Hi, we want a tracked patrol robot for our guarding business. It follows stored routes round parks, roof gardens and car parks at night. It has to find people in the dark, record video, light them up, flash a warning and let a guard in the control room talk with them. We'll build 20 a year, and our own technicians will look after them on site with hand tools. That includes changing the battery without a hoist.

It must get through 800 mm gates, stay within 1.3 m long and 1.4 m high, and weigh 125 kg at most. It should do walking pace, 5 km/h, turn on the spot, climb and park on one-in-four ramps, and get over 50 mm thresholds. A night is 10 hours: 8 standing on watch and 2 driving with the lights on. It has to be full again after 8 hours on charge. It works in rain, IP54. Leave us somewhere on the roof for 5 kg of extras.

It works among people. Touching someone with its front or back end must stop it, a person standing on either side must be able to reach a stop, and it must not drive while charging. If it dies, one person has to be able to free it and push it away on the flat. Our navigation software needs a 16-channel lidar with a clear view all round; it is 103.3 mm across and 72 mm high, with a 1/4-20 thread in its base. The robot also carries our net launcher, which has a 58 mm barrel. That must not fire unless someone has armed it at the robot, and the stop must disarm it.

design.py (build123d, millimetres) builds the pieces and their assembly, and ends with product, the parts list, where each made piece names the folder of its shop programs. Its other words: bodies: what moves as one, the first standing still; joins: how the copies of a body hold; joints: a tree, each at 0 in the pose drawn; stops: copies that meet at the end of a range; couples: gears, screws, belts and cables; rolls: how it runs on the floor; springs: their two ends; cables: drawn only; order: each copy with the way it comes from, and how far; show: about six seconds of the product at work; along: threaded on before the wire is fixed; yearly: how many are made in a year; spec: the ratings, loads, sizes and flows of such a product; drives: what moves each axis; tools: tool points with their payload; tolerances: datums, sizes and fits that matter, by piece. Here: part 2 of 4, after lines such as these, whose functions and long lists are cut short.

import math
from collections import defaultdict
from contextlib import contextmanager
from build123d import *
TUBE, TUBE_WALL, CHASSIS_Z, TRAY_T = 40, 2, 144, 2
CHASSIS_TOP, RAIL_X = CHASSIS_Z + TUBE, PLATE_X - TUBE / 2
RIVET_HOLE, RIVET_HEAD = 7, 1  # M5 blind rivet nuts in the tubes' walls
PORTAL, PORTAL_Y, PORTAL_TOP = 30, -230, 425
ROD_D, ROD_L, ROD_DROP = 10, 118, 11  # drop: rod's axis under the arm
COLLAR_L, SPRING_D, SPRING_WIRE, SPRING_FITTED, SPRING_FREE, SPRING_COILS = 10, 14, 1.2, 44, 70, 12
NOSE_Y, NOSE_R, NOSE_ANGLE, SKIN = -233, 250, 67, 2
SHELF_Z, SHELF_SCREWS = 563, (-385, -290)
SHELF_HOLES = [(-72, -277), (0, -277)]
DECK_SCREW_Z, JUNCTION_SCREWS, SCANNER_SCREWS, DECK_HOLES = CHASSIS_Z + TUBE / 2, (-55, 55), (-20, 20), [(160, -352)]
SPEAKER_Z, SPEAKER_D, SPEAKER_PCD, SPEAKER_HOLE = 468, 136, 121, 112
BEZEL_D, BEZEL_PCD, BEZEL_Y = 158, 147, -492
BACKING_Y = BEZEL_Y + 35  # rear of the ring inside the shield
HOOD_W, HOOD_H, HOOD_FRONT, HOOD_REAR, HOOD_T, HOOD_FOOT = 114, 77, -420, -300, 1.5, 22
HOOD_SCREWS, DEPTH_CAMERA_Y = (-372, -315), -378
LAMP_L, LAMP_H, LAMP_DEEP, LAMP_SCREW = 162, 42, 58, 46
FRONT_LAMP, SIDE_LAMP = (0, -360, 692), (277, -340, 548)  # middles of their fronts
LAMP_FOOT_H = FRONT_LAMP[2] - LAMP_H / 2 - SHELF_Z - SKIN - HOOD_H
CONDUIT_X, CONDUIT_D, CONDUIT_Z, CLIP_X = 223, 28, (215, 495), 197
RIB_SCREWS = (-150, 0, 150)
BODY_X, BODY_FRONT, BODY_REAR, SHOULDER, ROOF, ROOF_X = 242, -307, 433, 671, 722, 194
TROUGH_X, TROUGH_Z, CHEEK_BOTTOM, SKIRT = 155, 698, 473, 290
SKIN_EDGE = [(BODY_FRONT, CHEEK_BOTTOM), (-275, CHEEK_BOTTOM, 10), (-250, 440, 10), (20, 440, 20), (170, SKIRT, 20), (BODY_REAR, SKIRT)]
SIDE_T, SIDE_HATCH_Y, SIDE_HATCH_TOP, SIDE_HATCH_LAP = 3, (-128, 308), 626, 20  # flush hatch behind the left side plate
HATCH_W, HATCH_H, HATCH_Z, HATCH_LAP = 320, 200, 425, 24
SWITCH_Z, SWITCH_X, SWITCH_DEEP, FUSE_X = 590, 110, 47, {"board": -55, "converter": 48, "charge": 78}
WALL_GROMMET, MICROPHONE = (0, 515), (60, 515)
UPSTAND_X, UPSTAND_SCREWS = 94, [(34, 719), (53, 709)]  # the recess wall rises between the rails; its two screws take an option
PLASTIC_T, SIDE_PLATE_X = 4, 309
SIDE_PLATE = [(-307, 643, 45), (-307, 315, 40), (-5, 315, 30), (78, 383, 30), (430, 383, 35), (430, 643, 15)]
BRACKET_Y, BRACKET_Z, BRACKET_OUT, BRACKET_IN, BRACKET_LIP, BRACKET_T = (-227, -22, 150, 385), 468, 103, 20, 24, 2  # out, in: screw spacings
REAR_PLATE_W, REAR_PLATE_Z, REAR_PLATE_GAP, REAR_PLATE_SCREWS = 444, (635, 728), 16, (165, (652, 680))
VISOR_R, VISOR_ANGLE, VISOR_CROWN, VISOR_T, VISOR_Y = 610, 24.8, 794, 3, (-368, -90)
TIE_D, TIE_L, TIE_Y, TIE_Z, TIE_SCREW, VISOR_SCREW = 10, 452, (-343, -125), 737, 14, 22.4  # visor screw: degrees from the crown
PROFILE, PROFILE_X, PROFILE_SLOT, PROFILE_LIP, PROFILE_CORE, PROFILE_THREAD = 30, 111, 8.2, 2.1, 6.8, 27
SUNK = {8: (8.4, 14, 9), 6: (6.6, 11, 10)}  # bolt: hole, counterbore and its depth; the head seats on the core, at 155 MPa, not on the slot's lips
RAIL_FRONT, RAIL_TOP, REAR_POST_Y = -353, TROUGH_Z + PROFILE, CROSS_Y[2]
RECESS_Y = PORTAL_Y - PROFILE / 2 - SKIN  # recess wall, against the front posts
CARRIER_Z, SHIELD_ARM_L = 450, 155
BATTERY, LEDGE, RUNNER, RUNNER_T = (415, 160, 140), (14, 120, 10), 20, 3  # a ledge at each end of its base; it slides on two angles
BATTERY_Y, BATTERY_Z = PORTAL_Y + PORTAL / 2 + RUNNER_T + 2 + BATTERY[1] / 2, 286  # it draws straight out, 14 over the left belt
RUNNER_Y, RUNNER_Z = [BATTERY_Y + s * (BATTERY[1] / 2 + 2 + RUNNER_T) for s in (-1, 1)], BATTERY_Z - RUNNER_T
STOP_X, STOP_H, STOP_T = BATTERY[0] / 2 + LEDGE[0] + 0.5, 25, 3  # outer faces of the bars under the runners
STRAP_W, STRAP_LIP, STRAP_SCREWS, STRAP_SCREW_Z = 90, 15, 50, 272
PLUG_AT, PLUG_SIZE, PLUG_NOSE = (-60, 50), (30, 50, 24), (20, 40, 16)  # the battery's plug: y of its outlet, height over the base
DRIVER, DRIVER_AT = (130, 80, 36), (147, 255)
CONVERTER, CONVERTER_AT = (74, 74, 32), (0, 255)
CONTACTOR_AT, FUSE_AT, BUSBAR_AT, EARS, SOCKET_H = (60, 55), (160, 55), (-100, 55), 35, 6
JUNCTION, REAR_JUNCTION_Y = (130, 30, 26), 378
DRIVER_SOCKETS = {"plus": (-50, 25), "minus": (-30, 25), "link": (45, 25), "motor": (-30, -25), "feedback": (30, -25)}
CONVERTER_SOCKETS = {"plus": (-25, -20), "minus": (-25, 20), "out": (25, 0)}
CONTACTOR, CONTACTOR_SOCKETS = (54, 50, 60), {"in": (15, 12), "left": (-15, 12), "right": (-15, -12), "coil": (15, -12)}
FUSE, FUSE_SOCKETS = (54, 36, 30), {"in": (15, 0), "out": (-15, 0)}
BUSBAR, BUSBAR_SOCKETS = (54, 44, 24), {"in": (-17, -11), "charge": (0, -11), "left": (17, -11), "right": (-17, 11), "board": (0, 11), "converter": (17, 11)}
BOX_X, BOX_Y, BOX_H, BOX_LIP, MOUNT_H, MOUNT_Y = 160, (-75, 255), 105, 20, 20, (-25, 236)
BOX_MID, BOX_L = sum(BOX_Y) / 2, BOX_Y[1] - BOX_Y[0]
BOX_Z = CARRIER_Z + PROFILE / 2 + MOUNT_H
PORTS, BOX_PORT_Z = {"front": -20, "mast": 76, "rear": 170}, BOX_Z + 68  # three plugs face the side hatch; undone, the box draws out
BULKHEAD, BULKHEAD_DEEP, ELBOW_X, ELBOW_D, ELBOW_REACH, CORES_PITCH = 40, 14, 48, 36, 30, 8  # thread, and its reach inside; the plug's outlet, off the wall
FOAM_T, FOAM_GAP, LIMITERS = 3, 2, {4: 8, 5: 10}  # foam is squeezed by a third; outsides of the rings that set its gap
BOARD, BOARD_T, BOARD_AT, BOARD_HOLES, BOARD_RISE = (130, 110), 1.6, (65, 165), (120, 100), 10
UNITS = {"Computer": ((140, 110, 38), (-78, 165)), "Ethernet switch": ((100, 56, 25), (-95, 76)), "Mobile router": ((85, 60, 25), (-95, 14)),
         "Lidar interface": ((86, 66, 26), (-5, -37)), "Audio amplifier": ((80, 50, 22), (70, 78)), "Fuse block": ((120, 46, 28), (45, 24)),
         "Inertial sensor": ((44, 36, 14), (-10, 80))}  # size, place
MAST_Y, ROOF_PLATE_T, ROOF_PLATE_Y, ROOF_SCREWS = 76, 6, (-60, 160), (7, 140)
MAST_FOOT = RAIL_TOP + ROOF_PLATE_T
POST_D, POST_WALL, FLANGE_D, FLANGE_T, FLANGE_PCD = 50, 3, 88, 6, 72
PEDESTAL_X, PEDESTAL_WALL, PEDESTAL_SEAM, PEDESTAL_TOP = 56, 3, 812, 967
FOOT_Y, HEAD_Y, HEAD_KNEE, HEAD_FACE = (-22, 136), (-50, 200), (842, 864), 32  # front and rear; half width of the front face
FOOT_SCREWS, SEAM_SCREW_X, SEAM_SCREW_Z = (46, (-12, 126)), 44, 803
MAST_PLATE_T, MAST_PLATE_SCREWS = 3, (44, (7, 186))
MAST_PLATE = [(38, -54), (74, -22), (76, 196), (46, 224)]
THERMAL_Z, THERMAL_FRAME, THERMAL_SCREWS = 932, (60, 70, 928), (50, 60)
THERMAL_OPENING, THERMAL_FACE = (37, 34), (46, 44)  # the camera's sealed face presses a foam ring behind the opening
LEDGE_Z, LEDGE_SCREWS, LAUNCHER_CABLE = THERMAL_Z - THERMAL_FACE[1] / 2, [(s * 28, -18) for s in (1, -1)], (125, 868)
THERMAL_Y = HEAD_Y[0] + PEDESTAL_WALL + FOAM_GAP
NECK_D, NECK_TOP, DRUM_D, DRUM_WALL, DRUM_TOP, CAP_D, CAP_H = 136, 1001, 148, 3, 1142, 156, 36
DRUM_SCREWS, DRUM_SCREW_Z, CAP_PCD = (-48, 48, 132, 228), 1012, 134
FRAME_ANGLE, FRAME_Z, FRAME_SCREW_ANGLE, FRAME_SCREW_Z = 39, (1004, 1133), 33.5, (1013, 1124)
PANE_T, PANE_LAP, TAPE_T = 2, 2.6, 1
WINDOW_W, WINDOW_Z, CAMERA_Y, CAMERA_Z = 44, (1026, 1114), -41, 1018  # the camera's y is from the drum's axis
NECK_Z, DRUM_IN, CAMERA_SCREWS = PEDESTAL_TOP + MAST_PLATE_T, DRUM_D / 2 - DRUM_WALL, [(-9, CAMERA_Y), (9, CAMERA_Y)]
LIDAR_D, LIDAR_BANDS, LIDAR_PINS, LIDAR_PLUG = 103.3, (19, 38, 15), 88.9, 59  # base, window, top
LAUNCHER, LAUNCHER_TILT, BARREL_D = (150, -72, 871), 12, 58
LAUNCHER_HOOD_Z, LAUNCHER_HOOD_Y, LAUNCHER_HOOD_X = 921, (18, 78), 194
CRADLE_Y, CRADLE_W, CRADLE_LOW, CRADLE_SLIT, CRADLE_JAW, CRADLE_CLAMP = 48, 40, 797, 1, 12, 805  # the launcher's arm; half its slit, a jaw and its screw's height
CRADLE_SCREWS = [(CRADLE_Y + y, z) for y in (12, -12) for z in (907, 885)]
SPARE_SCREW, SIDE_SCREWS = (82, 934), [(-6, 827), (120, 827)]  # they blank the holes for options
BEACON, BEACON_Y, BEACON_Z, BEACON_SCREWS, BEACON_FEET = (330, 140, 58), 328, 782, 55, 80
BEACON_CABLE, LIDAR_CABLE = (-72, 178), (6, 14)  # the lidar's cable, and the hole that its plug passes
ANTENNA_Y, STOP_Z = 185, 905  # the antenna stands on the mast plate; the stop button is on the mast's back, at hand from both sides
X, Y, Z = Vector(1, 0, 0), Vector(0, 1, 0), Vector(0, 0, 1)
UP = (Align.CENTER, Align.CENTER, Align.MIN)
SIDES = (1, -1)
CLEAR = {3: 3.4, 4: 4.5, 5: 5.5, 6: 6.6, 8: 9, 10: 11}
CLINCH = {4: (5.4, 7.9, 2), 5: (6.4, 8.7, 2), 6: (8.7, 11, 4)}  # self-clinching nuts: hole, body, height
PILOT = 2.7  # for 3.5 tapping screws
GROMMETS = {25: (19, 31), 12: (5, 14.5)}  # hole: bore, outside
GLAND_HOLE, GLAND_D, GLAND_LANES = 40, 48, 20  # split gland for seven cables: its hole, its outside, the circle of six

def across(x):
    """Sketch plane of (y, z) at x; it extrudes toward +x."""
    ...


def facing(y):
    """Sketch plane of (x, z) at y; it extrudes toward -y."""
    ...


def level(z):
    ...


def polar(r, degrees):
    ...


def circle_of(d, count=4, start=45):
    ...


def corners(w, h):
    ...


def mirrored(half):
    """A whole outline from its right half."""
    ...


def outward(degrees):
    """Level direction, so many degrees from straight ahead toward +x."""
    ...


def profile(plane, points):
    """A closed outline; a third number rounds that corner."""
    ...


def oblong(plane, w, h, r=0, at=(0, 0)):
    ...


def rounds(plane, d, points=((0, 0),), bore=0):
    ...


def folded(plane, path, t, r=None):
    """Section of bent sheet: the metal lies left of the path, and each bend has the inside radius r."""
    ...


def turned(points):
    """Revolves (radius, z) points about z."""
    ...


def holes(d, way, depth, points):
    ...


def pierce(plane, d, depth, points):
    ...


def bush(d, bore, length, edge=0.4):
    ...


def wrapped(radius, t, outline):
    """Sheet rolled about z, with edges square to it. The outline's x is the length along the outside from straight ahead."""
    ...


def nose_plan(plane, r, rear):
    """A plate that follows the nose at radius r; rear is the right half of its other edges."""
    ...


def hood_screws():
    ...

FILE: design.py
def make_shield_shelf():
    with BuildPart() as shelf:
        extrude(nose_plan(Plane.XY, NOSE_R - SKIN, [(TROUGH_X - 2, BODY_FRONT - 2), (TROUGH_X - 2, RECESS_Y - 2)]), amount=SKIN)
        pierce(Plane.XY, CLEAR[5], SKIN, [(s * PROFILE_X, y) for s in SIDES for y in SHELF_SCREWS])
        pierce(Plane.XY, CLINCH[4][0], SKIN, hood_screws())
        pierce(Plane.XY, CLEAR[4], SKIN, [(s * 30, DEPTH_CAMERA_Y) for s in SIDES])
        pierce(Plane.XY, 25, SKIN, SHELF_HOLES)
    return shelf.part


def make_shield_rib():
    with BuildPart() as rib:
        extrude(nose_plan(Plane.XY, NOSE_R - SKIN, [(170, BODY_FRONT - 10), (170, PORTAL_Y + PORTAL / 2 - 2)]), amount=SKIN)
        extrude(profile(Plane.XY, mirrored([(135, PORTAL_Y - 30, 15), (135, -390, 15), (60, -440, 15)])), amount=SKIN, mode=Mode.SUBTRACT)
        extrude(oblong(Plane.XY, 72, 40, 3, (0, BACKING_Y - 18)), amount=SKIN, mode=Mode.SUBTRACT)  # clears the speaker's ring
        pierce(Plane.XY, CLEAR[5], SKIN, [(x, PORTAL_Y) for x in RIB_SCREWS])
    return rib.part


def make_speaker_bezel():
    with BuildPart() as bezel:  # it looks along -y from the nose's axis
        extrude(rounds(facing(BEZEL_Y - NOSE_Y), BEZEL_D, bore=SPEAKER_HOLE), amount=-30)
        fillet(bezel.edges().filter_by(GeomType.CIRCLE).group_by(Axis.Y)[0].sort_by(SortBy.RADIUS)[-1], 1.5)
        Cylinder(NOSE_R, 2 * BEZEL_D, rotation=(0, 0, 90), mode=Mode.SUBTRACT)
        pierce(facing(BEZEL_Y - NOSE_Y), 3.9, -30, circle_of(BEZEL_PCD, 4, 0))
        pierce(facing(BEZEL_Y - NOSE_Y), PILOT, -30, circle_of(SPEAKER_PCD))
    return bezel.part


def make_speaker_ring():
    back = facing(BACKING_Y - NOSE_Y)
    with BuildPart() as ring:  # it takes the bezel's screws inside the shield
        extrude(rounds(back, BEZEL_D, bore=SPEAKER_HOLE + 10), amount=30)
        Cylinder(NOSE_R - SKIN, 2 * BEZEL_D, rotation=(0, 0, 90), mode=Mode.INTERSECT)
        pierce(back, PILOT, 30, circle_of(BEZEL_PCD, 4, 0))
    return ring.part


def make_speaker_grille():
    with BuildPart() as grille:
        with BuildSketch(Plane.XZ):
            with BuildLine():
                Polyline((0, 15), (0, 13.5))
                RadiusArc((0, 13.5), (53, 3), 140)
                Polyline((53, 3), (53, 0), (SPEAKER_D / 2, 0), (SPEAKER_D / 2, 2.5), (SPEAKER_D / 2 - 2, 4), (55, 4))
                RadiusArc((55, 4), (0, 15), -143)
            make_face()
        revolve(axis=Axis.Z)
        pierce(Plane.XY, 3.9, 4, circle_of(SPEAKER_PCD))
        pierce(level(1), 4, 15, [p for ring in range(1, 8) for p in circle_of(14 * ring, 6 * ring, 0)])  # mesh
    return grille.part


def make_speaker_driver():
    with BuildPart() as driver:
        turned([(0, -10), (14, -14), (51, 0), (55, 0), (55, -6), (30, -28), (35, -28), (35, -46), (0, -46)])
    return driver.part


def make_sensor_hood():
    w, bevel = HOOD_W / 2, 22
    with BuildPart() as hood:  # it stands on z = 0
        extrude(folded(facing(HOOD_REAR), [(w + HOOD_FOOT, HOOD_T), (w, HOOD_T), (w, HOOD_H), (-w, HOOD_H), (-w, HOOD_T), (-w - HOOD_FOOT, HOOD_T)], HOOD_T), amount=HOOD_REAR - HOOD_FRONT - bevel - 4)
        extrude(profile(across(-2 * w), [(HOOD_FRONT, -1), (HOOD_FRONT + bevel + 16, -1), (HOOD_FRONT + bevel + 16, 6), (HOOD_FRONT + bevel + 4, HOOD_H - 8), (HOOD_FRONT, HOOD_H - 8)]), amount=4 * w, mode=Mode.SUBTRACT)
        extrude(profile(level(HOOD_H - HOOD_T), mirrored([(w - 2 * HOOD_T, HOOD_FRONT + bevel + 4), (w - 2 * HOOD_T, HOOD_FRONT + bevel), (w - bevel + 2, HOOD_FRONT + 4)])), amount=HOOD_T)
        extrude(folded(across(bevel - 2 - w), [(HOOD_FRONT + 6, HOOD_H), (HOOD_FRONT, HOOD_H), (HOOD_FRONT + 11, 2)], HOOD_T), amount=HOOD_W - 2 * bevel + 4)
        extrude(oblong(Plane((0, HOOD_FRONT + 5, 37), X, (0, -75, -11)), 62, 60, 2), amount=5, both=True, mode=Mode.SUBTRACT)
        pierce(Plane.XY, CLEAR[4], HOOD_T, hood_screws())
        pierce(level(HOOD_H - HOOD_T), CLEAR[6], HOOD_T, [(0, FRONT_LAMP[1] + LAMP_SCREW)])
    return hood.part


def make_depth_camera():
    plan = lambda z, y: profile(level(z), mirrored([(53, 42), (53, y + 20), (34, y)]))
    with BuildPart() as camera:
        loft([plan(0, -26), plan(HOOD_H - 7, -35)], ruled=True)
        pierce(facing(-28), 14, 10, [(-17, 45), (17, 45)])
        holes(4, Z, 8, [(s * 30, 0, 0) for s in SIDES])
        holes(10, Y, 4, [(0, 38, 40)])  # socket
    return camera.part


def make_laser_scanner_base():
    with BuildPart() as base:
        extrude(oblong(Plane.XY, 60, 60, 14), amount=50)
        holes(4, Z, 8, [(x, 0, 0) for x in SCANNER_SCREWS])
        holes(10, Y, 4, [(0, 26, 30)])  # socket
    return base.part


def make_laser_scanner_window():
    with BuildPart() as window:
        turned([(0, 0), (20, 0), (26, 28), (26, 34), (24, 36), (0, 36)])
    return window.part


def make_ultrasonic_sensor():
    with BuildPart() as sensor:
        turned([(0, 13), (10, 13), (11, 12), (11, 0), (13, 0), (13, -3), (6, -3), (5, -10), (0, -10)])
    return sensor.part


def make_lamp_housing():
    with BuildPart() as lamp:  # it shines along z; the threaded boss faces -y
        extrude(oblong(Plane.XY, LAMP_L, LAMP_H, 7), amount=-LAMP_DEEP)
        extrude(oblong(Plane.XY, LAMP_L - 10, LAMP_H - 10, 4), amount=-10, mode=Mode.SUBTRACT)
        for s in SIDES:
            for k in range(7):
                extrude(oblong(level(-LAMP_DEEP), 4, LAMP_H, at=(s * (16 + 8 * k), 0)), amount=24, mode=Mode.SUBTRACT)
        holes(6, Y, 14, [(0, -LAMP_H / 2, -LAMP_SCREW)])
    return lamp.part


def make_lamp_reflector():
    with BuildPart() as reflector:
        extrude(oblong(level(-1), LAMP_L - 10, LAMP_H - 10, 4), amount=-9)
        with Locations(*[(s * (26 + 19 * k), b * 7.6, -4.5) for s in SIDES for b in SIDES for k in range(3)]):
            Cone(2.5, 7.2, 7, mode=Mode.SUBTRACT)
        with Locations((0, 0, -1)), GridLocations(6, 8, 5, 3):
            Box(4, 5, 4, mode=Mode.SUBTRACT)
    return reflector.part


def make_lamp_lens():
    with BuildPart() as lens:
        extrude(oblong(Plane.XY, LAMP_L - 10, LAMP_H - 10, 4), amount=-1)
    return lens.part


def make_lamp_foot():
    with BuildPart() as foot:
        extrude(profile(facing(12), mirrored([(34, 0), (34, 3), (22, LAMP_FOOT_H)])), amount=24)
        for s in SIDES:
            extrude(profile(facing(12), [(s * 8, 4, 1.5), (s * 28, 4, 1.5), (s * 19, LAMP_FOOT_H - 4, 1.5), (s * 8, LAMP_FOOT_H - 4, 1.5)]), amount=24, mode=Mode.SUBTRACT)
        pierce(Plane.XY, CLEAR[6], LAMP_FOOT_H, [(0, 0)])
    return foot.part


def make_lamp_spacer():
    return bush(24, CLEAR[6], SIDE_PLATE_X - SIDE_LAMP[0] - LAMP_H / 2)


def make_conduit():
    ribs = range(0, CONDUIT_Z[1] - CONDUIT_Z[0], 8)
    with BuildPart() as conduit:
        turned([(11.5, 0), *[(CONDUIT_D / 2 - deep, z + dz) for z in ribs for deep, dz in ((0, 0), (0, 5), (1.8, 5.5), (1.8, 7.5))], (11.5, ribs[-1] + 7.5)])
    return conduit.part


def make_conduit_clip():
    with BuildPart() as clip:  # its foot lies on y = 0, with the screw at x = 0
        reach = CONDUIT_X - CLIP_X
        extrude(rounds(Plane.XY, CONDUIT_D + 4, [(reach, -CONDUIT_D / 2 - 2)]) + oblong(Plane.XY, reach + 8, 3, at=(reach / 2 - 4, -1.5)), amount=7, both=True)
        pierce(level(-7), CONDUIT_D, 14, [(reach, -CONDUIT_D / 2 - 2)])
        holes(CLEAR[5], -Y, 3, [(0, 0, 0)])
    return clip.part


# ---- Body ----
def body_section(inset):
    """Shoulder and roof corners of the right half of the body's section, so far inside its surface."""
    slant = math.atan2(ROOF - SHOULDER, BODY_X - ROOF_X)
    return [(BODY_X - inset, SHOULDER - inset * math.tan(math.pi / 4 - slant / 2), 2 * SIDE_T - inset), (ROOF_X - inset * math.tan(slant / 2), ROOF - inset, 2 * SIDE_T - inset)]


def skin_outline(plane):
    return profile(plane, [*SKIN_EDGE, (BODY_REAR, ROOF + 5), (BODY_FRONT, ROOF + 5)])


def bracket_screws(y):
    return [(y, BRACKET_Z + s * BRACKET_IN / 2) for s in SIDES]


def side_skin():
    with BuildPart() as skin:
        extrude(folded(facing(BODY_REAR), [(BODY_X, SKIRT - 5), (BODY_X, SHOULDER), (ROOF_X, ROOF), (TROUGH_X, ROOF)], SIDE_T), amount=BODY_REAR - BODY_FRONT)
        extrude(skin_outline(across(0)), amount=BODY_X + 5, mode=Mode.INTERSECT)
        pierce(across(BODY_X - SIDE_T), CLEAR[5], SIDE_T, [p for y in BRACKET_Y for p in bracket_screws(y)])
    return skin.part


def side_opening(plane, more):
    """The left hatch's outline, open at the skirt, and so much larger."""
    (front, rear), top = SIDE_HATCH_Y, SIDE_HATCH_TOP + more
    return profile(plane, [(front - more, 0), (rear + more, 0), (rear + more, top, 10), (front - more, top, 10)])


def side_hatch_screws():
    front, rear, top = SIDE_HATCH_Y[0] + 9, SIDE_HATCH_Y[1] - 9, SIDE_HATCH_TOP - 9
    return [(front, 455), (front, top - 10), (front + 140, top), (rear - 140, top), (rear, top - 10), (rear, 500), (rear, 400)]


def make_left_skin():
    with BuildPart() as skin:
        add(side_skin())
        extrude(side_opening(across(BODY_X - SIDE_T), 1), amount=SIDE_T, mode=Mode.SUBTRACT)
    return skin.part


def make_right_skin():
    with BuildPart() as skin:
        add(mirror(side_skin(), Plane.YZ, mode=Mode.PRIVATE))
    return skin.part


def make_side_hatch():
    with BuildPart() as hatch:
        extrude(skin_outline(Plane.XY) & side_opening(Plane.XY, 0), amount=SIDE_T)
        pierce(Plane.XY, CLEAR[5], SIDE_T, side_hatch_screws() + [p for y in BRACKET_Y[1:3] for p in bracket_screws(y)])
    return hatch.part


def make_hatch_frame():
    with BuildPart() as frame:
        extrude((skin_outline(Plane.XY) & side_opening(Plane.XY, SIDE_HATCH_LAP)) - side_opening(Plane.XY, -SIDE_HATCH_LAP), amount=SIDE_T)
        pierce(Plane.XY, CLINCH[5][0], SIDE_T, side_hatch_screws())
    return frame.part


def make_roof():
    floor = TROUGH_Z - SKIN
    with BuildPart() as roof:
        extrude(folded(facing(BODY_REAR - SKIN), [(-TROUGH_X, ROOF), (-TROUGH_X, floor), (TROUGH_X, floor), (TROUGH_X, ROOF)], SKIN), amount=BODY_REAR - RECESS_Y - 2 * SKIN)
        pierce(level(floor), CLEAR[8], SKIN, [(s * PROFILE_X, y) for s in SIDES for y in (PORTAL_Y, REAR_POST_Y)])
        pierce(level(floor), GLAND_HOLE, SKIN, [(0, MAST_Y)])
        pierce(level(floor), 12, SKIN, [BEACON_CABLE])
    return roof.part


def make_front_wall():
    half = [(TROUGH_X, RECESS_Y), (TROUGH_X, BODY_FRONT), (BODY_X + 5, BODY_FRONT)]
    with BuildPart() as wall:
        extrude(folded(level(CHEEK_BOTTOM), mirrored(half[::-1])[::-1], SKIN), amount=RAIL_TOP - CHEEK_BOTTOM)
        extrude(profile(facing(0), mirrored([(BODY_X - SIDE_T, 0), *body_section(SIDE_T), (TROUGH_X - 12, ROOF - SIDE_T, 2), (TROUGH_X - 12, TROUGH_Z, 2),
                                             (UPSTAND_X, TROUGH_Z, 2), (UPSTAND_X, RAIL_TOP - 1, 2)])), amount=-BODY_FRONT + 5, mode=Mode.INTERSECT)
        plane = facing(RECESS_Y + SKIN)
        extrude([oblong(plane, PROFILE + 2, 2 * (SHELF_Z + 1 - CHEEK_BOTTOM), 1, (s * PROFILE_X, CHEEK_BOTTOM)).face() for s in SIDES], amount=SKIN, mode=Mode.SUBTRACT)  # for the shield arms
        pierce(plane, 25, SKIN, [WALL_GROMMET])
        pierce(plane, 12.2, SKIN, [MICROPHONE])
        pierce(plane, CLINCH[4][0], SKIN, UPSTAND_SCREWS)
    return wall.part


def hatch_screws():
    w, h = HATCH_W + HATCH_LAP, HATCH_H + HATCH_LAP
    return [(x, s * h / 2) for x in (-w / 2, 0, w / 2) for s in SIDES]


def rear_plate_screws():
    return [(s * REAR_PLATE_SCREWS[0], z) for s in SIDES for z in REAR_PLATE_SCREWS[1]]


def make_rear_wall():
    with BuildPart() as wall:
        extrude(profile(Plane.XY, mirrored([(BODY_X - SIDE_T, SKIRT), *body_section(SIDE_T), (TROUGH_X - SKIN, ROOF - SIDE_T), (TROUGH_X - SKIN, TROUGH_Z, 2)])), amount=SKIN)
        extrude(oblong(Plane.XY, HATCH_W, HATCH_H, 12, (0, HATCH_Z)), amount=SKIN, mode=Mode.SUBTRACT)
        pierce(Plane.XY, CLINCH[5][0], SKIN, [(x, HATCH_Z + z) for x, z in hatch_screws()] + rear_plate_screws())
        pierce(Plane.XY, 22.3, SKIN, [(x, SWITCH_Z) for x in (-SWITCH_X, 0)])
        pierce(Plane.XY, 16.2, SKIN, [(SWITCH_X, SWITCH_Z)])
        pierce(Plane.XY, 12.2, SKIN, [(x, SWITCH_Z) for x in FUSE_X.values()])
    return wall.part


def make_hatch():
    with BuildPart() as hatch:
        extrude(oblong(Plane.XY, HATCH_W + 2 * HATCH_LAP, HATCH_H + 2 * HATCH_LAP, 12), amount=SKIN)
        pierce(Plane.XY, CLEAR[5], SKIN, hatch_screws())
    return hatch.part


def make_hatch_gasket():
    with BuildPart() as gasket:
        extrude(oblong(Plane.XY, HATCH_W + 2 * HATCH_LAP, HATCH_H + 2 * HATCH_LAP, 12) - oblong(Plane.XY, HATCH_W, HATCH_H, 12), amount=FOAM_T)
        pierce(Plane.XY, LIMITERS[5], FOAM_T, hatch_screws())
    return gasket.part


def make_plate_bracket():
    gap, lip = SIDE_PLATE_X - BODY_X, BRACKET_LIP
    tall, short = BRACKET_OUT / 2 + 11, BRACKET_IN / 2 + 9
    with BuildPart() as bracket:  # its inner lip lies on x = 0, with its screws on y = 0
        extrude(folded(level(-tall), [(0, 9), (0, 9 - lip), (gap, 9 - lip), (gap, 9)], BRACKET_T), amount=2 * tall)
        half = [(-1, short), (7, short), (gap - 7, tall), (gap + 1, tall)]
        extrude(profile(facing(20), half + [(x, -z) for x, z in reversed(half)]), amount=60, mode=Mode.INTERSECT)
        pierce(across(0), CLINCH[5][0], BRACKET_T, [(0, s * BRACKET_IN / 2) for s in SIDES])
        pierce(across(gap - BRACKET_T), CLINCH[5][0], BRACKET_T, [(0, s * BRACKET_OUT / 2) for s in SIDES])
    return bracket.part


def side_plate_screws():
    return [(y, BRACKET_Z + s * BRACKET_OUT / 2) for y in BRACKET_Y for s in SIDES]


def make_side_plate():
    with BuildPart() as plate:
        extrude(profile(Plane.XY, SIDE_PLATE), amount=PLASTIC_T)
        pierce(Plane.XY, 7, PLASTIC_T, [*side_plate_screws(), (SIDE_LAMP[1] + LAMP_SCREW, SIDE_LAMP[2])])  # wide, for the plastic to grow
    return plate.part


def make_rear_plate():
    with BuildPart() as plate:
        extrude(profile(Plane.XY, mirrored([(REAR_PLATE_W / 2, REAR_PLATE_Z[0], 15), (REAR_PLATE_W / 2, REAR_PLATE_Z[1], 45)])), amount=PLASTIC_T)
        pierce(Plane.XY, 7, PLASTIC_T, rear_plate_screws())
    return plate.part


def make_plate_spacer():
    return bush(14, CLEAR[5], REAR_PLATE_GAP)


def on_visor(degrees, y, r=VISOR_R):
    z, x = polar(r, degrees)
    return Vector(x, y, VISOR_CROWN - VISOR_R + z)


def visor_screws():
    return [(s * VISOR_SCREW, y + b * 10) for s in SIDES for y in TIE_Y for b in SIDES]


def make_visor():
    half = VISOR_R * math.radians(VISOR_ANGLE)
    with BuildPart() as visor:
        add(Pos(0, 0, VISOR_CROWN - VISOR_R) * Rot(-90, 0, 0) * wrapped(VISOR_R, VISOR_T, profile(Plane.XY, mirrored([(half, VISOR_Y[0], 10), (half, VISOR_Y[1], 10)]))))
        for a, y in visor_screws():
            holes(CLEAR[4], on_visor(a, y, 0) - on_visor(a, y), VISOR_T + 2, [on_visor(a, y, VISOR_R + 1)])
    return visor.part


def make_visor_foot():
    with BuildPart() as foot:  # the tie rod's line is y = 0
        extrude(oblong(level(TIE_Z - 9), 30, 32, 3, (TIE_L / 2 + 2, 0)), amount=30)
        extrude(rounds(facing(20), 2 * (VISOR_R - VISOR_T), [(0, VISOR_CROWN - VISOR_R)]), amount=40, mode=Mode.INTERSECT)
        holes(TIE_D + 0.2, -X, 20, [(TIE_L / 2, 0, TIE_Z)])
        for b in SIDES:
            holes(PILOT, on_visor(VISOR_SCREW, 0, 0) - on_visor(VISOR_SCREW, 0), 15, [on_visor(VISOR_SCREW, b * 10)])
    return foot.part


def make_tie_rod():
    with BuildPart() as rod:
        Cylinder(TIE_D / 2, TIE_L, align=UP)
    return rod.part


def make_rod_post():
    with BuildPart() as post:
        extrude(oblong(Plane.XY, 16, 30, at=(0, 6)), amount=20)
        pierce(across(-8), TIE_D + 0.1, 16, [(0, TIE_Z - RAIL_TOP)])
        pierce(Plane.XY, CLEAR[5], 20, [(0, TIE_SCREW)])
        holes(4, -Z, 11, [(0, 0, 20)])
    return post.part


# ---- Upper frame ----
def profile_section():
    face, slot = PROFILE / 2, PROFILE_SLOT / 2
    half = [(slot, face), (slot, face - PROFILE_LIP), (8.25, face - PROFILE_LIP), (8.25, 10.5), (3.75, 6)]
    side = [(face, face - 1), (face - 1, face), *mirrored(half)]
    return [(x * c - y * s, x * s + y * c) for c, s in ((1, 0), (0, 1), (-1, 0), (0, -1)) for x, y in side]


def cross_bolts(name):
    """Place along the bar, size, and the face that the head is sunk in (+y or -y)."""
    return {"Front post": [(CARRIER_Z - PORTAL_TOP, 8, -1), (SHELF_Z - PROFILE / 2 - PORTAL_TOP, 8, 1)], "Rear post": [(CARRIER_Z - CHASSIS_TOP, 8, 1)],
            "Box carrier": [(y - PORTAL_Y - PROFILE / 2, 6, 1) for y in MOUNT_Y], "Roof rail": [(y - RAIL_FRONT, 8, -1) for y in (PORTAL_Y, REAR_POST_Y)]}[name]


def frame_bar(length, tapped_ends=(), cross=()):
    """A length of profile along z, with M8 in its core and counterbored bolt holes along y."""
    with BuildPart() as bar:
        extrude(profile(Plane.XY, profile_section()) - rounds(Plane.XY, PROFILE_CORE), amount=length)
        for z in tapped_ends:
            holes(8, -Z if z else Z, PROFILE_THREAD, [(0, 0, z)])
        for z, m, face in cross:
            hole, bore, deep = SUNK[m]
            holes(hole, Y * -face, PROFILE, [(0, face * PROFILE / 2, z)])
            holes(bore, Y * -face, deep, [(0, face * PROFILE / 2, z)])
    return bar.part


def make_front_post():
    length = TROUGH_Z - SKIN - PORTAL_TOP
    return frame_bar(length, (0, length), cross_bolts("Front post"))


def make_rear_post():
    length = TROUGH_Z - SKIN - CHASSIS_TOP
    return frame_bar(length, (0, length), cross_bolts("Rear post"))


def make_box_carrier():
    length = REAR_POST_Y - PORTAL_Y - PROFILE
    return frame_bar(length, (0, length), cross_bolts("Box carrier"))


def make_roof_rail():
    return frame_bar(BODY_REAR - RAIL_FRONT, (0,), cross_bolts("Roof rail"))


def make_shield_arm():
    return frame_bar(SHIELD_ARM_L, (0,))


def make_rail_cap():
    with BuildPart() as cap:
        extrude(oblong(Plane.XY, PROFILE, PROFILE, 2) - rounds(Plane.XY, CLEAR[8]), amount=3)
    return cap.part


# ---- Electrics ----
def make_battery():
    end, plug_y = BATTERY[0] / 2, PLUG_AT[0] - BATTERY_Y - PLUG_SIZE[1] / 2
    with BuildPart() as battery:
        extrude(oblong(Plane.XY, *BATTERY[:2], 8), amount=BATTERY[2])
        extrude(oblong(Plane.XY, BATTERY[0] + 2 * LEDGE[0], LEDGE[1], 3), amount=LEDGE[2])
        grips = level(BATTERY[2] - 34)
        extrude(oblong(grips, BATTERY[0] + 80, 124, 14) - oblong(grips, BATTERY[0] + 56, 100, 6), amount=16)  # a handle at each end
        extrude(oblong(across(end), *PLUG_SIZE[1:], 4, (plug_y, PLUG_AT[1])), amount=4)  # socket
        extrude(oblong(across(end + 4), *PLUG_NOSE[1:], 2, (plug_y, PLUG_AT[1])), amount=-PLUG_NOSE[0], mode=Mode.SUBTRACT)
    return battery.part


def make_battery_plug():
    with BuildPart() as plug:  # it sits on x = 0, and its leads leave at y = 0
        extrude(oblong(across(0), *PLUG_SIZE[1:], 4, (-PLUG_SIZE[1] / 2, 0)), amount=PLUG_SIZE[0])
        extrude(oblong(across(0), *PLUG_NOSE[1:], 2, (-PLUG_SIZE[1] / 2, 0)), amount=-PLUG_NOSE[0])
    return plug.part


def angle_bar(plane, length):
    with BuildPart() as bar:
        extrude(profile(plane, [(0, 0), (RUNNER, 0), (RUNNER, RUNNER_T), (RUNNER_T, RUNNER_T), (RUNNER_T, RUNNER), (0, RUNNER)]), amount=length)
    return bar.part


def make_battery_runner():
    return angle_bar(across(-RAIL_X - PORTAL / 2), 2 * RAIL_X + PORTAL)


def make_runner_post():
    return angle_bar(Plane.XY, RUNNER_Z - CHASSIS_TOP)


def strap_screws():
    return [(BATTERY_Y + s * STRAP_SCREWS / 2, STRAP_SCREW_Z) for s in SIDES]


def make_battery_pad():
    with BuildPart() as pad:
        extrude(oblong(Plane.XY, STRAP_LIP - 2 * SKIN - 1, STRAP_W, 2), amount=FOAM_T)
    return pad.part


def make_battery_stop():
    with BuildPart() as stop:
        extrude(oblong(Plane.XY, RUNNER_Y[1] - RUNNER_Y[0], STOP_H, at=(BATTERY_Y, RUNNER_Z - STOP_H / 2)), amount=STOP_T)
        pierce(Plane.XY, CLINCH[5][0], STOP_T, strap_screws())
    return stop.part


def make_battery_strap():
    top = BATTERY_Z + LEDGE[2] + FOAM_GAP + SKIN
    with BuildPart() as strap:  # it lies against x = 0, and hooks over the battery's ledge
        extrude(folded(facing(STRAP_W / 2), [(SKIN, RUNNER_Z - STOP_H + 4), (SKIN, top), (SKIN - STRAP_LIP, top)], SKIN), amount=STRAP_W)
        pierce(across(0), CLEAR[5], SKIN, [(y - BATTERY_Y, z) for y, z in strap_screws()])
    return strap.part


def eared_case(size, ears, sockets):
    """A bought case with two screw ears along x and sockets on top."""
    with BuildPart() as case:
        extrude(oblong(Plane.XY, *size[:2], 3), amount=size[2])
        extrude(oblong(Plane.XY, 2 * ears + 12, min(size[1], 30), 3), amount=3)
        pierce(Plane.XY, CLEAR[4], 3, [(s * ears, 0) for s in SIDES])
        extrude(rounds(level(size[2]), 12, sockets), amount=SOCKET_H)
    return case.part


def make_motor_driver():
    return eared_case(DRIVER, DRIVER[0] / 2 + 7, DRIVER_SOCKETS.values())


def make_converter():
    return eared_case(CONVERTER, CONVERTER[0] / 2 + 7, CONVERTER_SOCKETS.values())


def make_contactor():
    return eared_case(CONTACTOR, EARS, CONTACTOR_SOCKETS.values())


def make_fuse_holder():
    return eared_case(FUSE, EARS, FUSE_SOCKETS.values())


def make_busbar():
    return eared_case(BUSBAR, EARS, BUSBAR_SOCKETS.values())


def unit_screws(name):
    (w, _, _), (x, y) = UNITS[name]
    return [(x + s * (w / 2 - 10), y) for s in SIDES]


def boxed_unit(name):
    """A bought unit, screwed from below, with a strip of sockets on top."""
    w, d, h = UNITS[name][0]
    with BuildPart() as unit:
        extrude(oblong(Plane.XY, w, d, 3), amount=h)
        extrude(oblong(level(h), w - 10, 14, 2), amount=4)
        if name == "Computer":
            for s in SIDES:
                for y in range(14, 52, 8):
                    extrude(oblong(level(h), w, 4, at=(0, s * y)), amount=-10, mode=Mode.SUBTRACT)
        holes(4, Z, 9, [(s * (w / 2 - 10), 0, 0) for s in SIDES])
    return unit.part


def make_junction_box():
    with BuildPart() as box:  # it hangs from z = 0
        extrude(oblong(Plane.XY, *JUNCTION[:2], 4), amount=-JUNCTION[2])
        holes(4, -Z, 9, [(x, 0, 0) for x in JUNCTION_SCREWS])
    return box.part


def lid_screws():
    return [(s * (BOX_X + BOX_LIP / 2 + 2), BOX_MID + b * 90) for s in SIDES for b in SIDES] + [(s * 90, BOX_MID + b * (BOX_L / 2 + BOX_LIP / 2 + 2)) for s in SIDES for b in SIDES]


def board_holes():
    return [(a * BOARD_HOLES[0] / 2, b * BOARD_HOLES[1] / 2) for a in (1, 0, -1) for b in SIDES]


def board_screws():
    return [(BOARD_AT[0] + a, BOARD_AT[1] + b) for a, b in board_holes()]


def make_electronics_box():
    top, relief = BOX_H - SKIN, 2 * SKIN + 1
    pan = lambda w: [(-w, top), (-w, 0), (w, 0), (w, top)]
    with BuildPart() as box:  # the corner seams and their reliefs are welded tight; the beads are left off
        extrude(folded(facing(BOX_MID), pan(BOX_X), SKIN), amount=BOX_L / 2 - relief, both=True)
        extrude(folded(across(0), [(BOX_MID + y, z) for y, z in pan(BOX_L / 2)], SKIN), amount=BOX_X - relief, both=True)
        for s in SIDES:
            extrude(oblong(level(relief), SKIN, BOX_L - 2 * SKIN - 0.6, at=(s * (BOX_X - SKIN / 2), BOX_MID)), amount=top - relief)
            extrude(oblong(level(relief), 2 * (BOX_X - SKIN) - 0.6, SKIN, at=(0, BOX_MID + s * (BOX_L - SKIN) / 2)), amount=top - relief)
        pierce(Plane.XY, CLEAR[6], SKIN, [(s * PROFILE_X, y) for s in SIDES for y in MOUNT_Y])
        pierce(Plane.XY, CLEAR[4], SKIN, [p for name in UNITS for p in unit_screws(name)])
        pierce(Plane.XY, 4.2, SKIN, board_screws())
        pierce(across(BOX_X), BULKHEAD + 0.4, -SKIN, [(y, BOX_PORT_Z - BOX_Z) for y in PORTS.values()])
    return box.part


def lid_outline():
    return oblong(Plane.XY, 2 * (BOX_X + BOX_LIP), BOX_L + 2 * BOX_LIP, 20, (0, BOX_MID))


def rim_outline():
    return lid_outline() - oblong(Plane.XY, 2 * (BOX_X - SKIN), BOX_L - 2 * SKIN, 3, (0, BOX_MID))


def make_box_rim():
    with BuildPart() as rim:
        extrude(rim_outline(), amount=SKIN)
        pierce(Plane.XY, CLINCH[4][0], SKIN, lid_screws())
    return rim.part


def make_box_lid():
    with BuildPart() as lid:
        extrude(lid_outline(), amount=SKIN)
        pierce(Plane.XY, CLEAR[4], SKIN, lid_screws())
    return lid.part


def make_box_gasket():
    with BuildPart() as gasket:
        extrude(rim_outline(), amount=FOAM_T)
        pierce(Plane.XY, LIMITERS[4], FOAM_T, lid_screws())
    return gasket.part


def make_stop_board():
    with BuildPart() as board:
        extrude(oblong(Plane.XY, *BOARD), amount=BOARD_T)
        pierce(Plane.XY, 3.2, BOARD_T, board_holes())
    return board.part


# ---- Mast ----
def foot_screws():
    return [(s * FOOT_SCREWS[0], y) for s in SIDES for y in FOOT_SCREWS[1]]


def mast_plate_screws():
    return [(s * MAST_PLATE_SCREWS[0], y) for s in SIDES for y in MAST_PLATE_SCREWS[1]]


def flange_screws():
    return [(x, MAST_Y + y) for x, y in circle_of(FLANGE_PCD)]


def make_roof_plate():
    with BuildPart() as plate:
        extrude(oblong(Plane.XY, 2 * PROFILE_X + PROFILE + 4, ROOF_PLATE_Y[1] - ROOF_PLATE_Y[0], 4, (0, sum(ROOF_PLATE_Y) / 2)), amount=ROOF_PLATE_T)
        pierce(Plane.XY, CLEAR[5], ROOF_PLATE_T, [(s * PROFILE_X, y) for s in SIDES for y in ROOF_SCREWS] + flange_screws())
        pierce(Plane.XY, 3.9, ROOF_PLATE_T, foot_screws())
        pierce(Plane.XY, 40, ROOF_PLATE_T, [(0, MAST_Y)])
    return plate.part


def make_mast_post():
    with BuildPart() as post:
        extrude(rounds(Plane.XY, POST_D, bore=POST_D - 2 * POST_WALL), amount=PEDESTAL_TOP - MAST_FOOT - 2 * FLANGE_T)
        pierce(facing(POST_D), 20, 2 * POST_D, [(0, LAUNCHER_CABLE[1] - MAST_FOOT - FLANGE_T)])  # for the cables of thermal camera and launcher
    return post.part


def make_post_flange():
    with BuildPart() as flange:
        extrude(rounds(Plane.XY, FLANGE_D, bore=POST_D - 2 * POST_WALL - 2), amount=FLANGE_T)
        pierce(Plane.XY, 5, FLANGE_T, circle_of(FLANGE_PCD))
    return flange.part

def foot_plan(z, inset):
    return oblong(level(z), 2 * (PEDESTAL_X - inset), FOOT_Y[1] - FOOT_Y[0] - 2 * inset, 2, (0, sum(FOOT_Y) / 2))


def seam_screws():
    return [(Vector(s * SEAM_SCREW_X, y, SEAM_SCREW_Z), way) for s in SIDES for y, way in zip(FOOT_Y, (-Y, Y))]


def make_pedestal_foot():
    with BuildPart() as foot:
        extrude(foot_plan(MAST_FOOT, 0), amount=PEDESTAL_SEAM - MAST_FOOT)
        extrude(foot_plan(MAST_FOOT, PEDESTAL_WALL), amount=PEDESTAL_SEAM - MAST_FOOT, mode=Mode.SUBTRACT)
        extrude([oblong(level(MAST_FOOT), 15, 15, 1, p).face() for p in foot_screws()], amount=16)
        pierce(level(MAST_FOOT), PILOT, 16, foot_screws())
        for p, way in seam_screws():
            holes(3.9, -way, PEDESTAL_WALL, [p])
    return foot.part


def head_shape(inset):
    """The pedestal head's faceted body, so far inside its surface."""
    w, front, rear = PEDESTAL_X - inset, HEAD_Y[0] + inset, HEAD_Y[1] - inset
    with BuildPart() as shape:
        extrude(profile(level(PEDESTAL_SEAM), mirrored([(HEAD_FACE - 0.4 * inset, front), (w, front + w - HEAD_FACE + 0.4 * inset), (w, rear)])), amount=PEDESTAL_TOP - PEDESTAL_SEAM)
        extrude(profile(across(-w), [(FOOT_Y[0] + 1.5 * inset, PEDESTAL_SEAM), (FOOT_Y[1] - 1.6 * inset, PEDESTAL_SEAM), (rear, HEAD_KNEE[1] + 0.5 * inset), (rear, PEDESTAL_TOP),
                                     (front, PEDESTAL_TOP), (front, HEAD_KNEE[0] + 0.5 * inset)]), amount=2 * w, mode=Mode.INTERSECT)
    return shape.part


def thermal_screws():
    return [(x, THERMAL_FRAME[2] + z) for x, z in corners(*THERMAL_SCREWS)]


def make_pedestal_head():
    wall, inner = PEDESTAL_WALL, PEDESTAL_X - PEDESTAL_WALL
    outside, room = head_shape(0), head_shape(wall)
    with BuildPart() as head:
        add(outside)
        add(room, mode=Mode.SUBTRACT)
        extrude(foot_plan(PEDESTAL_SEAM, wall + 0.3) - foot_plan(PEDESTAL_SEAM, 2 * wall + 0.3), amount=-16)  # spigot in the foot
        extrude(foot_plan(PEDESTAL_SEAM, 1) - foot_plan(PEDESTAL_SEAM, 2 * wall + 0.3), amount=3)
        for p, way in seam_screws():
            extrude(oblong(level(PEDESTAL_SEAM - 16), 12, 9, at=(p.X, p.Y - way.Y * (wall + 4.8))), amount=19)
            holes(PILOT, -way, 14, [p])
        extrude([oblong(level(PEDESTAL_TOP), 18, 14, 1, (math.copysign(inner - 8, x), y)).face() for x, y in mast_plate_screws()], amount=-16)
        pierce(level(PEDESTAL_TOP), PILOT, -16, mast_plate_screws())
        extrude(profile(level(LEDGE_Z), mirrored([(30, HEAD_Y[0] + 2), (36, HEAD_Y[0] + 8), (36, -2)])), amount=-12)  # ledge for the thermal camera
        pierce(level(LEDGE_Z), PILOT, -12, LEDGE_SCREWS)
        extrude(oblong(facing(HEAD_Y[0]), *THERMAL_OPENING, 2, (0, THERMAL_Z)), amount=-wall, mode=Mode.SUBTRACT)
        extrude(rounds(facing(HEAD_Y[0] + 1), 8, thermal_screws()), amount=-11)
        pierce(facing(HEAD_Y[0]), PILOT, -12, thermal_screws())
        extrude(oblong(level(PEDESTAL_SEAM + 2), 9, 70, at=(PEDESTAL_X - 5.5, CRADLE_Y)), amount=PEDESTAL_TOP - PEDESTAL_SEAM - 2)  # pad for the launcher's arm
        extrude(rounds(across(1 - PEDESTAL_X), 14, [SPARE_SCREW]), amount=9)
        for s, points in ((1, CRADLE_SCREWS), (-1, [SPARE_SCREW])):
            holes(6, X * -s, 10, [(s * PEDESTAL_X, *p) for p in points])  # for M5 inserts
        for s in SIDES:
            extrude(rounds(across(s * (PEDESTAL_X - 1)), 9, SIDE_SCREWS), amount=-s * 10)
            holes(PILOT, X * -s, 11, at_side(s * PEDESTAL_X, SIDE_SCREWS))
        holes(12, -X, wall, [(PEDESTAL_X, *LAUNCHER_CABLE)])
        holes(18, X, wall - SKIN, [(inner, *LAUNCHER_CABLE)])  # for the grommet's lip
        holes(22.3, -Y, wall, [(0, HEAD_Y[1], STOP_Z)])
    return head.part


def make_thermal_frame():
    with BuildPart() as frame:
        extrude(oblong(Plane.XY, *THERMAL_FRAME[:2], 4, (0, THERMAL_FRAME[2])) - oblong(Plane.XY, 38, 34, 3, (0, THERMAL_Z)), amount=3)
        pierce(Plane.XY, 3.9, 3, thermal_screws())
    return frame.part


def make_thermal_camera():
    middle = THERMAL_Z - LEDGE_Z
    with BuildPart() as camera:  # it stands on z = 0 and looks along -y
        extrude(oblong(facing(THERMAL_Y), *THERMAL_FACE, 3, (0, middle)), amount=-42)
        extrude(oblong(Plane.XY, 66, 14, 3, (0, LEDGE_SCREWS[0][1])), amount=3)
        pierce(Plane.XY, 3.9, 3, LEDGE_SCREWS)
        pierce(facing(THERMAL_Y), 16, -3, [(0, middle + 4)])
    return camera.part


def make_thermal_gasket():
    with BuildPart() as gasket:
        extrude(oblong(Plane.XY, THERMAL_FACE[0], THERMAL_FACE[1] - 1, 4) - oblong(Plane.XY, *THERMAL_OPENING, 2), amount=FOAM_T)
    return gasket.part


def make_thermal_camera_shoe():
    with BuildPart() as shoe:
        extrude(oblong(facing(THERMAL_Y), 32, 10, 1, (0, 11)), amount=4)
    return shoe.part


def make_mast_plate():
    with BuildPart() as plate:
        extrude(profile(Plane.XY, mirrored([(*p, 2) for p in MAST_PLATE])), amount=MAST_PLATE_T)
        pierce(Plane.XY, 3.9, MAST_PLATE_T, mast_plate_screws())
        pierce(Plane.XY, CLEAR[5], MAST_PLATE_T, flange_screws())
        pierce(Plane.XY, 42, MAST_PLATE_T, [(0, MAST_Y)])
        pierce(Plane.XY, 12.2, MAST_PLATE_T, [(0, ANTENNA_Y)])
    return plate.part


def make_drum_neck():
    with BuildPart() as neck:  # neck, drum, frame and cap stand about z
        r, spigot, top = NECK_D / 2, DRUM_IN - 0.3, NECK_TOP + 19
        turned([(21, NECK_Z), (r + 1.5, NECK_Z), (r + 1.5, NECK_Z + 2), (r, NECK_Z + 3), (r, NECK_TOP - 4), (DRUM_D / 2 - 1, NECK_TOP - 2), (DRUM_D / 2 - 1, NECK_TOP), (spigot, NECK_TOP), (spigot, top - 1), (spigot - 1, top),
                (r - 5, top), (r - 5, NECK_Z + 4), (21, NECK_Z + 4)])
        extrude(oblong(level(NECK_Z + 2), 32, 28, 3, (0, CAMERA_Y)), amount=CAMERA_Z - NECK_Z - 2)
        pierce(level(NECK_Z), CLEAR[4], CAMERA_Z - NECK_Z, CAMERA_SCREWS)
        pierce(level(NECK_Z), 9, CAMERA_Z - NECK_Z - 6, CAMERA_SCREWS)
        pierce(level(NECK_Z), CLEAR[5], 4, circle_of(FLANGE_PCD))
        for a in (*DRUM_SCREWS, FRAME_SCREW_ANGLE, -FRAME_SCREW_ANGLE):
            holes(PILOT, -outward(a), 12, [outward(a) * DRUM_D / 2 + Z * (DRUM_SCREW_Z if a in DRUM_SCREWS else FRAME_SCREW_Z[0])])
    return neck.part


def frame_screws():
    return [(s * FRAME_SCREW_ANGLE, z) for s in SIDES for z in FRAME_SCREW_Z]


def window_opening(y, more=0):
    return oblong(facing(y), WINDOW_W + 2 * more, WINDOW_Z[1] - WINDOW_Z[0] + 2 * more, 4, (0, sum(WINDOW_Z) / 2))


def make_camera_drum():
    with BuildPart() as drum:
        extrude(rounds(level(NECK_TOP), DRUM_D, bore=2 * DRUM_IN), amount=DRUM_TOP - NECK_TOP)
        extrude(rounds(level(DRUM_TOP - 26), DRUM_D - 1, bore=CAP_PCD - 10), amount=26)  # rim for the screws
        pierce(level(DRUM_TOP), PILOT, -12, circle_of(CAP_PCD))
        pierce(level(DRUM_TOP), LIDAR_CABLE[1], -26, [(0, LIDAR_PLUG)])
        extrude(window_opening(0, 1), amount=DRUM_D, mode=Mode.SUBTRACT)
        for a, z in [(a, DRUM_SCREW_Z) for a in DRUM_SCREWS] + frame_screws():
            holes(PILOT if z > WINDOW_Z[1] else 3.9, -outward(a), 15, [outward(a) * (DRUM_D / 2 + 1) + Z * z])
    return drum.part


def make_window_frame():
    r, w = DRUM_D / 2, polar(DRUM_D / 2 + 3, FRAME_ANGLE)[1]
    with BuildPart() as frame:
        extrude(rounds(level(FRAME_Z[0]), DRUM_D + 6), amount=FRAME_Z[1] - FRAME_Z[0])
        extrude(oblong(facing(-r / 2), 2 * w, FRAME_Z[1] - FRAME_Z[0], 7, (0, sum(FRAME_Z) / 2)), amount=r, mode=Mode.INTERSECT)
        with BuildPart() as hood:
            extrude(profile(across(-28), [(-50, 1007), (-88, 1007, 3), (-103, 1120, 5), (-76, 1129), (-50, 1129)]), amount=56)
            extrude(oblong(facing(0), 56, 122, 6, (0, 1068)), amount=2 * r, mode=Mode.INTERSECT)
        extrude(rounds(level(NECK_TOP), DRUM_D), amount=DRUM_TOP - NECK_TOP, mode=Mode.SUBTRACT)
        extrude(window_opening(0), amount=2 * r, mode=Mode.SUBTRACT)
        extrude(window_opening(0, PANE_LAP + 0.4), amount=r + 1 + PANE_T + TAPE_T, mode=Mode.SUBTRACT)  # seat of the pane
        with Locations((0, -r - 16, WINDOW_Z[0])), GridLocations(4, 1, 9, 1):
            Box(2, 20, 1.6, mode=Mode.SUBTRACT)  # the sill is ribbed against glare
        for a, z in frame_screws():
            holes(3.9, -outward(a), 6, [outward(a) * (r + 4) + Z * z])
    return frame.part


def make_camera_window():
    with BuildPart() as pane:
        extrude(window_opening(0, PANE_LAP), amount=PANE_T)
    return pane.part


def make_window_tape():
    with BuildPart() as tape:
        extrude(window_opening(0, PANE_LAP) - window_opening(0), amount=TAPE_T)
    return tape.part


def make_video_camera():
    with BuildPart() as camera:  # it stands on z = 0 and looks along -y
        extrude(oblong(Plane.XY, 32, 28, 4), amount=20)
        extrude(profile(facing(18), mirrored([(19, 20, 3), (19, 84, 18)])), amount=44)
        extrude(oblong(facing(-26), 26, 20, 1, (0, 38)), amount=-2, mode=Mode.SUBTRACT)
        pierce(facing(-24), 12, -2, [(0, 38)])
        holes(4, Z, 9, [(x, 0, 0) for x, _ in CAMERA_SCREWS])
    return camera.part


def make_drum_cap():
    r = CAP_D / 2
    with BuildPart() as cap:  # it sits on z = 0
        turned([(0, CAP_H), (r - 1.5, CAP_H), (r, CAP_H - 1.5), (r, -3), (DRUM_D / 2 + 0.3, -3), (DRUM_D / 2 + 0.3, 0), (CAP_PCD / 2 - 6, 0), (CAP_PCD / 2 - 6, CAP_H - 6), (0, CAP_H - 6)])
        pierce(Plane.XY, 3.9, CAP_H, circle_of(CAP_PCD))
        pierce(level(CAP_H), 7.6, 3 - CAP_H + 13, circle_of(CAP_PCD))
        pierce(Plane.XY, 6.8, CAP_H, [(0, 0)])  # the lidar's 1/4-20 screw
        pierce(Plane.XY, LIDAR_CABLE[1], CAP_H, [(0, LIDAR_PLUG)])
        extrude(rounds(level(CAP_H), 3.7, [(s * LIDAR_PINS / 2, 0) for s in SIDES]), amount=3)  # pins for the lidar's two 4 mm dowel holes
    return cap.part


def make_lidar_base():
    with BuildPart() as base:
        add(bush(LIDAR_D, 0, LIDAR_BANDS[0], 0.8))
        extrude(oblong(Plane.XY, 18, 22, 6, (0, LIDAR_PLUG - 2)), amount=14)  # angled plug
        holes(6.35, Z, 9, [(0, 0, 0)])
        holes(4, Z, 5.5, [(s * LIDAR_PINS / 2, 0, 0) for s in SIDES])
    return base.part


def make_lidar_window():
    return bush(LIDAR_D - 2, 0, LIDAR_BANDS[1], 0.1)


def make_lidar_top():
    return bush(LIDAR_D, 0, LIDAR_BANDS[2], 1)


def launcher_axis():
    return Plane(LAUNCHER, X, (0, *polar(1, -LAUNCHER_TILT)))


def make_net_launcher():
    r = BARREL_D / 2
    with BuildPart() as launcher:
        turned([(0, 1), (2, 1), (2, 0), (47, 0), (50, 3), (50, 10), (49, 10), (49, 46), (50, 46), (50, 56), (46, 56), (46, 64), (47, 64), (r + 1, 86), (r, 86), (r, 215), (25, 220), (0, 220)])
        with Locations((0, 0, 10)), PolarLocations(49, 12):
            Box(1.6, 5, 36, align=UP)  # grip ribs of the cartridge
    return launcher.part


def make_launcher_arm():
    foot, slit, top = PEDESTAL_X + SKIN, LAUNCHER[0], LAUNCHER_HOOD_Z - SKIN
    with BuildPart() as arm:  # a slit collar round the barrel; it bears the hood too
        extrude(profile(facing(CRADLE_Y), [(foot, top - 3), (foot + 3, top), (slit + 36, top, 2), (slit + 36, 830, 10), (slit + 16, CRADLE_LOW, 4), (slit - 16, CRADLE_LOW, 4),
                                           (108, 830, 10), (80, 873, 10), (foot, 873)]), amount=CRADLE_W / 2, both=True)
        pierce(launcher_axis(), BARREL_D + 0.2, 220, [(0, 0)])
        extrude(oblong(level(CRADLE_LOW), 2 * CRADLE_SLIT, CRADLE_W, at=(slit, CRADLE_Y)), amount=40, mode=Mode.SUBTRACT)
        pierce(across(foot), CLEAR[5], 10, CRADLE_SCREWS)
        pierce(across(foot + 10), 9.5, slit + 36 - foot, CRADLE_SCREWS)
        holes(CLEAR[5], -X, 2 * CRADLE_JAW, [(slit + CRADLE_JAW, CRADLE_Y, CRADLE_CLAMP)])
        holes(6, X, 8, [(slit - CRADLE_JAW, CRADLE_Y, CRADLE_CLAMP)])  # for an M5 insert
        for s in SIDES:
            holes(9.5, X * s, 30, [(slit + s * CRADLE_JAW, CRADLE_Y, CRADLE_CLAMP)])
    return arm.part


def make_launcher_lock_ring():
    return bush(101, 92, 8, 0.8)


def make_launcher_hood():
    (front, rear), z, w = LAUNCHER_HOOD_Y, LAUNCHER_HOOD_Z, LAUNCHER_HOOD_X
    with BuildPart() as hood:
        extrude(folded(facing(rear), [(w, z - 26), (w, z), (PEDESTAL_X, z), (PEDESTAL_X, z - 48)], SKIN), amount=rear - front)
        extrude(folded(across(96), [(front + 5, z), (front - 5, z), (front - 34, z - 7)], SKIN), amount=w - 96 - 6)
        pierce(across(PEDESTAL_X), CLEAR[5], SKIN, CRADLE_SCREWS)
        pierce(across(w), 9.5, -SKIN, CRADLE_SCREWS[::2])  # for the upper screws and their key
    return hood.part


def make_beacon_base():
    with BuildPart() as base:
        extrude(oblong(Plane.XY, BEACON[0] - 14, BEACON[1] - 14, 24), amount=8)
        holes(6, Z, 8, [(s * BEACON_SCREWS, 0, 0) for s in SIDES])
    return base.part


def make_beacon_lens():
    w, d, h = BEACON
    with BuildPart() as lens:
        loft([oblong(level(8), w, d, 30), oblong(level(h), w - 26, d - 26, 24)], ruled=True)
        fillet(lens.faces().sort_by(Axis.Z)[-1].edges(), 10)
        with Locations(*[(0, s * (d / 2 - 5), 30) for s in SIDES]), GridLocations(14, 1, 17, 1):
            Box(3, 6, 22, mode=Mode.SUBTRACT)  # prisms
    return lens.part


def make_beacon_bracket():
    top, w = BEACON_Z - RAIL_TOP, PROFILE_X - 19
    with BuildPart() as bracket:
        extrude(folded(facing(0), mirrored([(PROFILE_X + 15, SKIN), (w, SKIN), (w, top)]), SKIN), amount=44, both=True)
        extrude([oblong(Plane.XY, 26, 2 * BEACON_FEET + 20, 5, (s * (PROFILE_X + 2), 0)).face() for s in SIDES], amount=SKIN)
        pierce(Plane.XY, CLEAR[5], SKIN, corners(2 * PROFILE_X, 2 * BEACON_FEET))
        pierce(level(top), CLEAR[6], -SKIN, [(s * BEACON_SCREWS, 0) for s in SIDES])
    return bracket.part


# ---- Standard parts ----
def hexagon(flats, z, height, mode=Mode.ADD):
    with BuildSketch(level(z)) as sketch:
        RegularPolygon(flats / 2, 6, major_radius=False)
    extrude(sketch.sketch, amount=height, mode=mode)


def shank(d, length):
    return [(0, -length), (d / 2 - 0.1 * d, -length), (d / 2, 0.1 * d - length), (d / 2, 0)]


def cap_screw(m, length):
    head = {3: 5.5, 4: 7, 5: 8.5, 6: 10, 8: 13, 10: 16}[m] / 2
    with BuildPart() as screw:
        turned([*shank(m, length), (head, 0), (head, 0.9 * m), (0.9 * head, m), (0, m)])
        hexagon(0.8 * m, m, -0.55 * m, Mode.SUBTRACT)
    return screw.part


def button_screw(m, length):
    head, h = {3: 5.7, 4: 7.6, 5: 9.5, 6: 10.5, 6.35: 11.1, 8: 14}[m] / 2, 0.55 * m
    with BuildPart() as screw:
        turned([*shank(m, length), (head, 0), (head, 0.15 * h), (0.9 * head, 0.4 * h), (0.42 * head, h), (0, h)])
        hexagon(0.6 * m * head / m, h, -0.6 * h, Mode.SUBTRACT)
    return screw.part


def flange_head(m, h):
    flange, flats = {6: (14, 10), 8: (18, 13), 10: (22, 15)}[m]
    turned([(0, 0), (flange / 2, 0), (flange / 2, 0.14 * m), (flats / 2 - 0.2, 0.3 * m), (0, 0.3 * m)])
    hexagon(flats, 0.1, h - 0.1)


def flange_bolt(m, length):
    with BuildPart() as bolt:
        flange_head(m, {6: 6.6, 8: 8, 10: 9.2}[m])
        turned([*shank(m, length), (0, 0)])
    return bolt.part


def flange_nut(m):
    with BuildPart() as nut:
        flange_head(m, m)
        pierce(Plane.XY, m, m, [(0, 0)])
    return nut.part


def tapping_screw(length):
    with BuildPart() as screw:
        turned([(0, -length), (0.35, -length), (1.75, 2.8 - length), (1.75, 0), (3.3, 0), (3.3, 1.7), (2.25, 2.9), (0, 2.9)])
        extrude(oblong(level(2.9), 3.4, 0.8) + oblong(level(2.9), 0.8, 3.4), amount=-1.5, mode=Mode.SUBTRACT)
    return screw.part


def set_screw(m, length):
    with BuildPart() as screw:
        turned([*shank(m, length), (0, 0)])
        hexagon(m / 2, 0, -2, Mode.SUBTRACT)
    return screw.part


def hex_nut(m, flats, h):
    with BuildPart() as nut:
        hexagon(flats, 0, h)
        pierce(Plane.XY, m, h, [(0, 0)])
    return nut.part


def clinch_nut(m):
    hole, body, h = CLINCH[m]
    with BuildPart() as nut:
        turned([(m / 2, -0.9), (hole / 2, -0.9), (hole / 2, 0), (body / 2, 0), (body / 2, h), (m / 2, h)])
    return nut.part


def make_rivet_nut():
    with BuildPart() as nut:
        turned([(2.8, RIVET_HEAD), (5, RIVET_HEAD), (5, 0), (RIVET_HOLE / 2, 0), (RIVET_HOLE / 2, -9.6), (3.1, -10), (2.5, -10), (2.5, -4.5), (2.8, -4.5)])
    return nut.part


def tube(d, bore, start, end):
    with BuildPart() as part:
        extrude(rounds(level(start), d, bore=bore), amount=end - start)
    return part.part


def inner_ring(size):
    bore, parting, _, width = size
    with BuildPart() as ring:
        turned([(bore / 2 + 0.4, 0), (parting / 2, 0), (parting / 2, width), (bore / 2 + 0.4, width), (bore / 2, width - 0.4), (bore / 2, 0.4)])
    return ring.part


def outer_ring(size):
    return bush(size[2], size[1] + 0.1, size[3])


def make_hammer_nut():
    with BuildPart() as nut:  # the groove runs along x
        extrude(profile(Plane.YZ, mirrored([(8, 0), (8, -2.4), (6.2, -4.2)])), amount=3.9, both=True)
        extrude(oblong(Plane.XY, 7.8, 7.8, 1), amount=1.6)
        pierce(level(-5), 5, 7, [(0, 0)])
    return nut.part


def make_shaft_collar():
    with BuildPart() as collar:
        add(bush(20, ROD_D, COLLAR_L, 0.5))
        holes(5, X, 10, [(0, 0, COLLAR_L / 2)])
    return collar.part


def make_proximity_switch():
    with BuildPart() as switch:
        turned([(0, 0), (4, 0), (4, 30), (3, 30), (3, 34), (0, 34)])
    return switch.part


def tube_plug(size):
    with BuildPart() as plug:
        extrude(oblong(Plane.XY, size, size, 1.5 * TUBE_WALL), amount=3)
        extrude(oblong(Plane.XY, size - 2 * TUBE_WALL, size - 2 * TUBE_WALL, 0.5 * TUBE_WALL), amount=-11)
        extrude(oblong(Plane.XY, size - 8, size - 8, 1), amount=-11, mode=Mode.SUBTRACT)
    return plug.part


def grommet_section(hole, bore, outside):
    """The panel lies from z = 0 down to -2."""
    return [(bore / 2, 2), (outside / 2, 2), (outside / 2, 0), (hole / 2, 0), (hole / 2, -2), (outside / 2, -2), (outside / 2, -4), (bore / 2, -4)]


def grommet(hole):
    with BuildPart() as ring:
        turned(grommet_section(hole, *GROMMETS[hole]))
    return ring.part


def make_cable_gland():
    with BuildPart() as gland:  # its membranes close on each cable and shut the spare ways; drawn open
        turned(grommet_section(GLAND_HOLE, 6, GLAND_D))
        pierce(level(-4), 6, 6, circle_of(GLAND_LANES, 6, 30))
    return gland.part
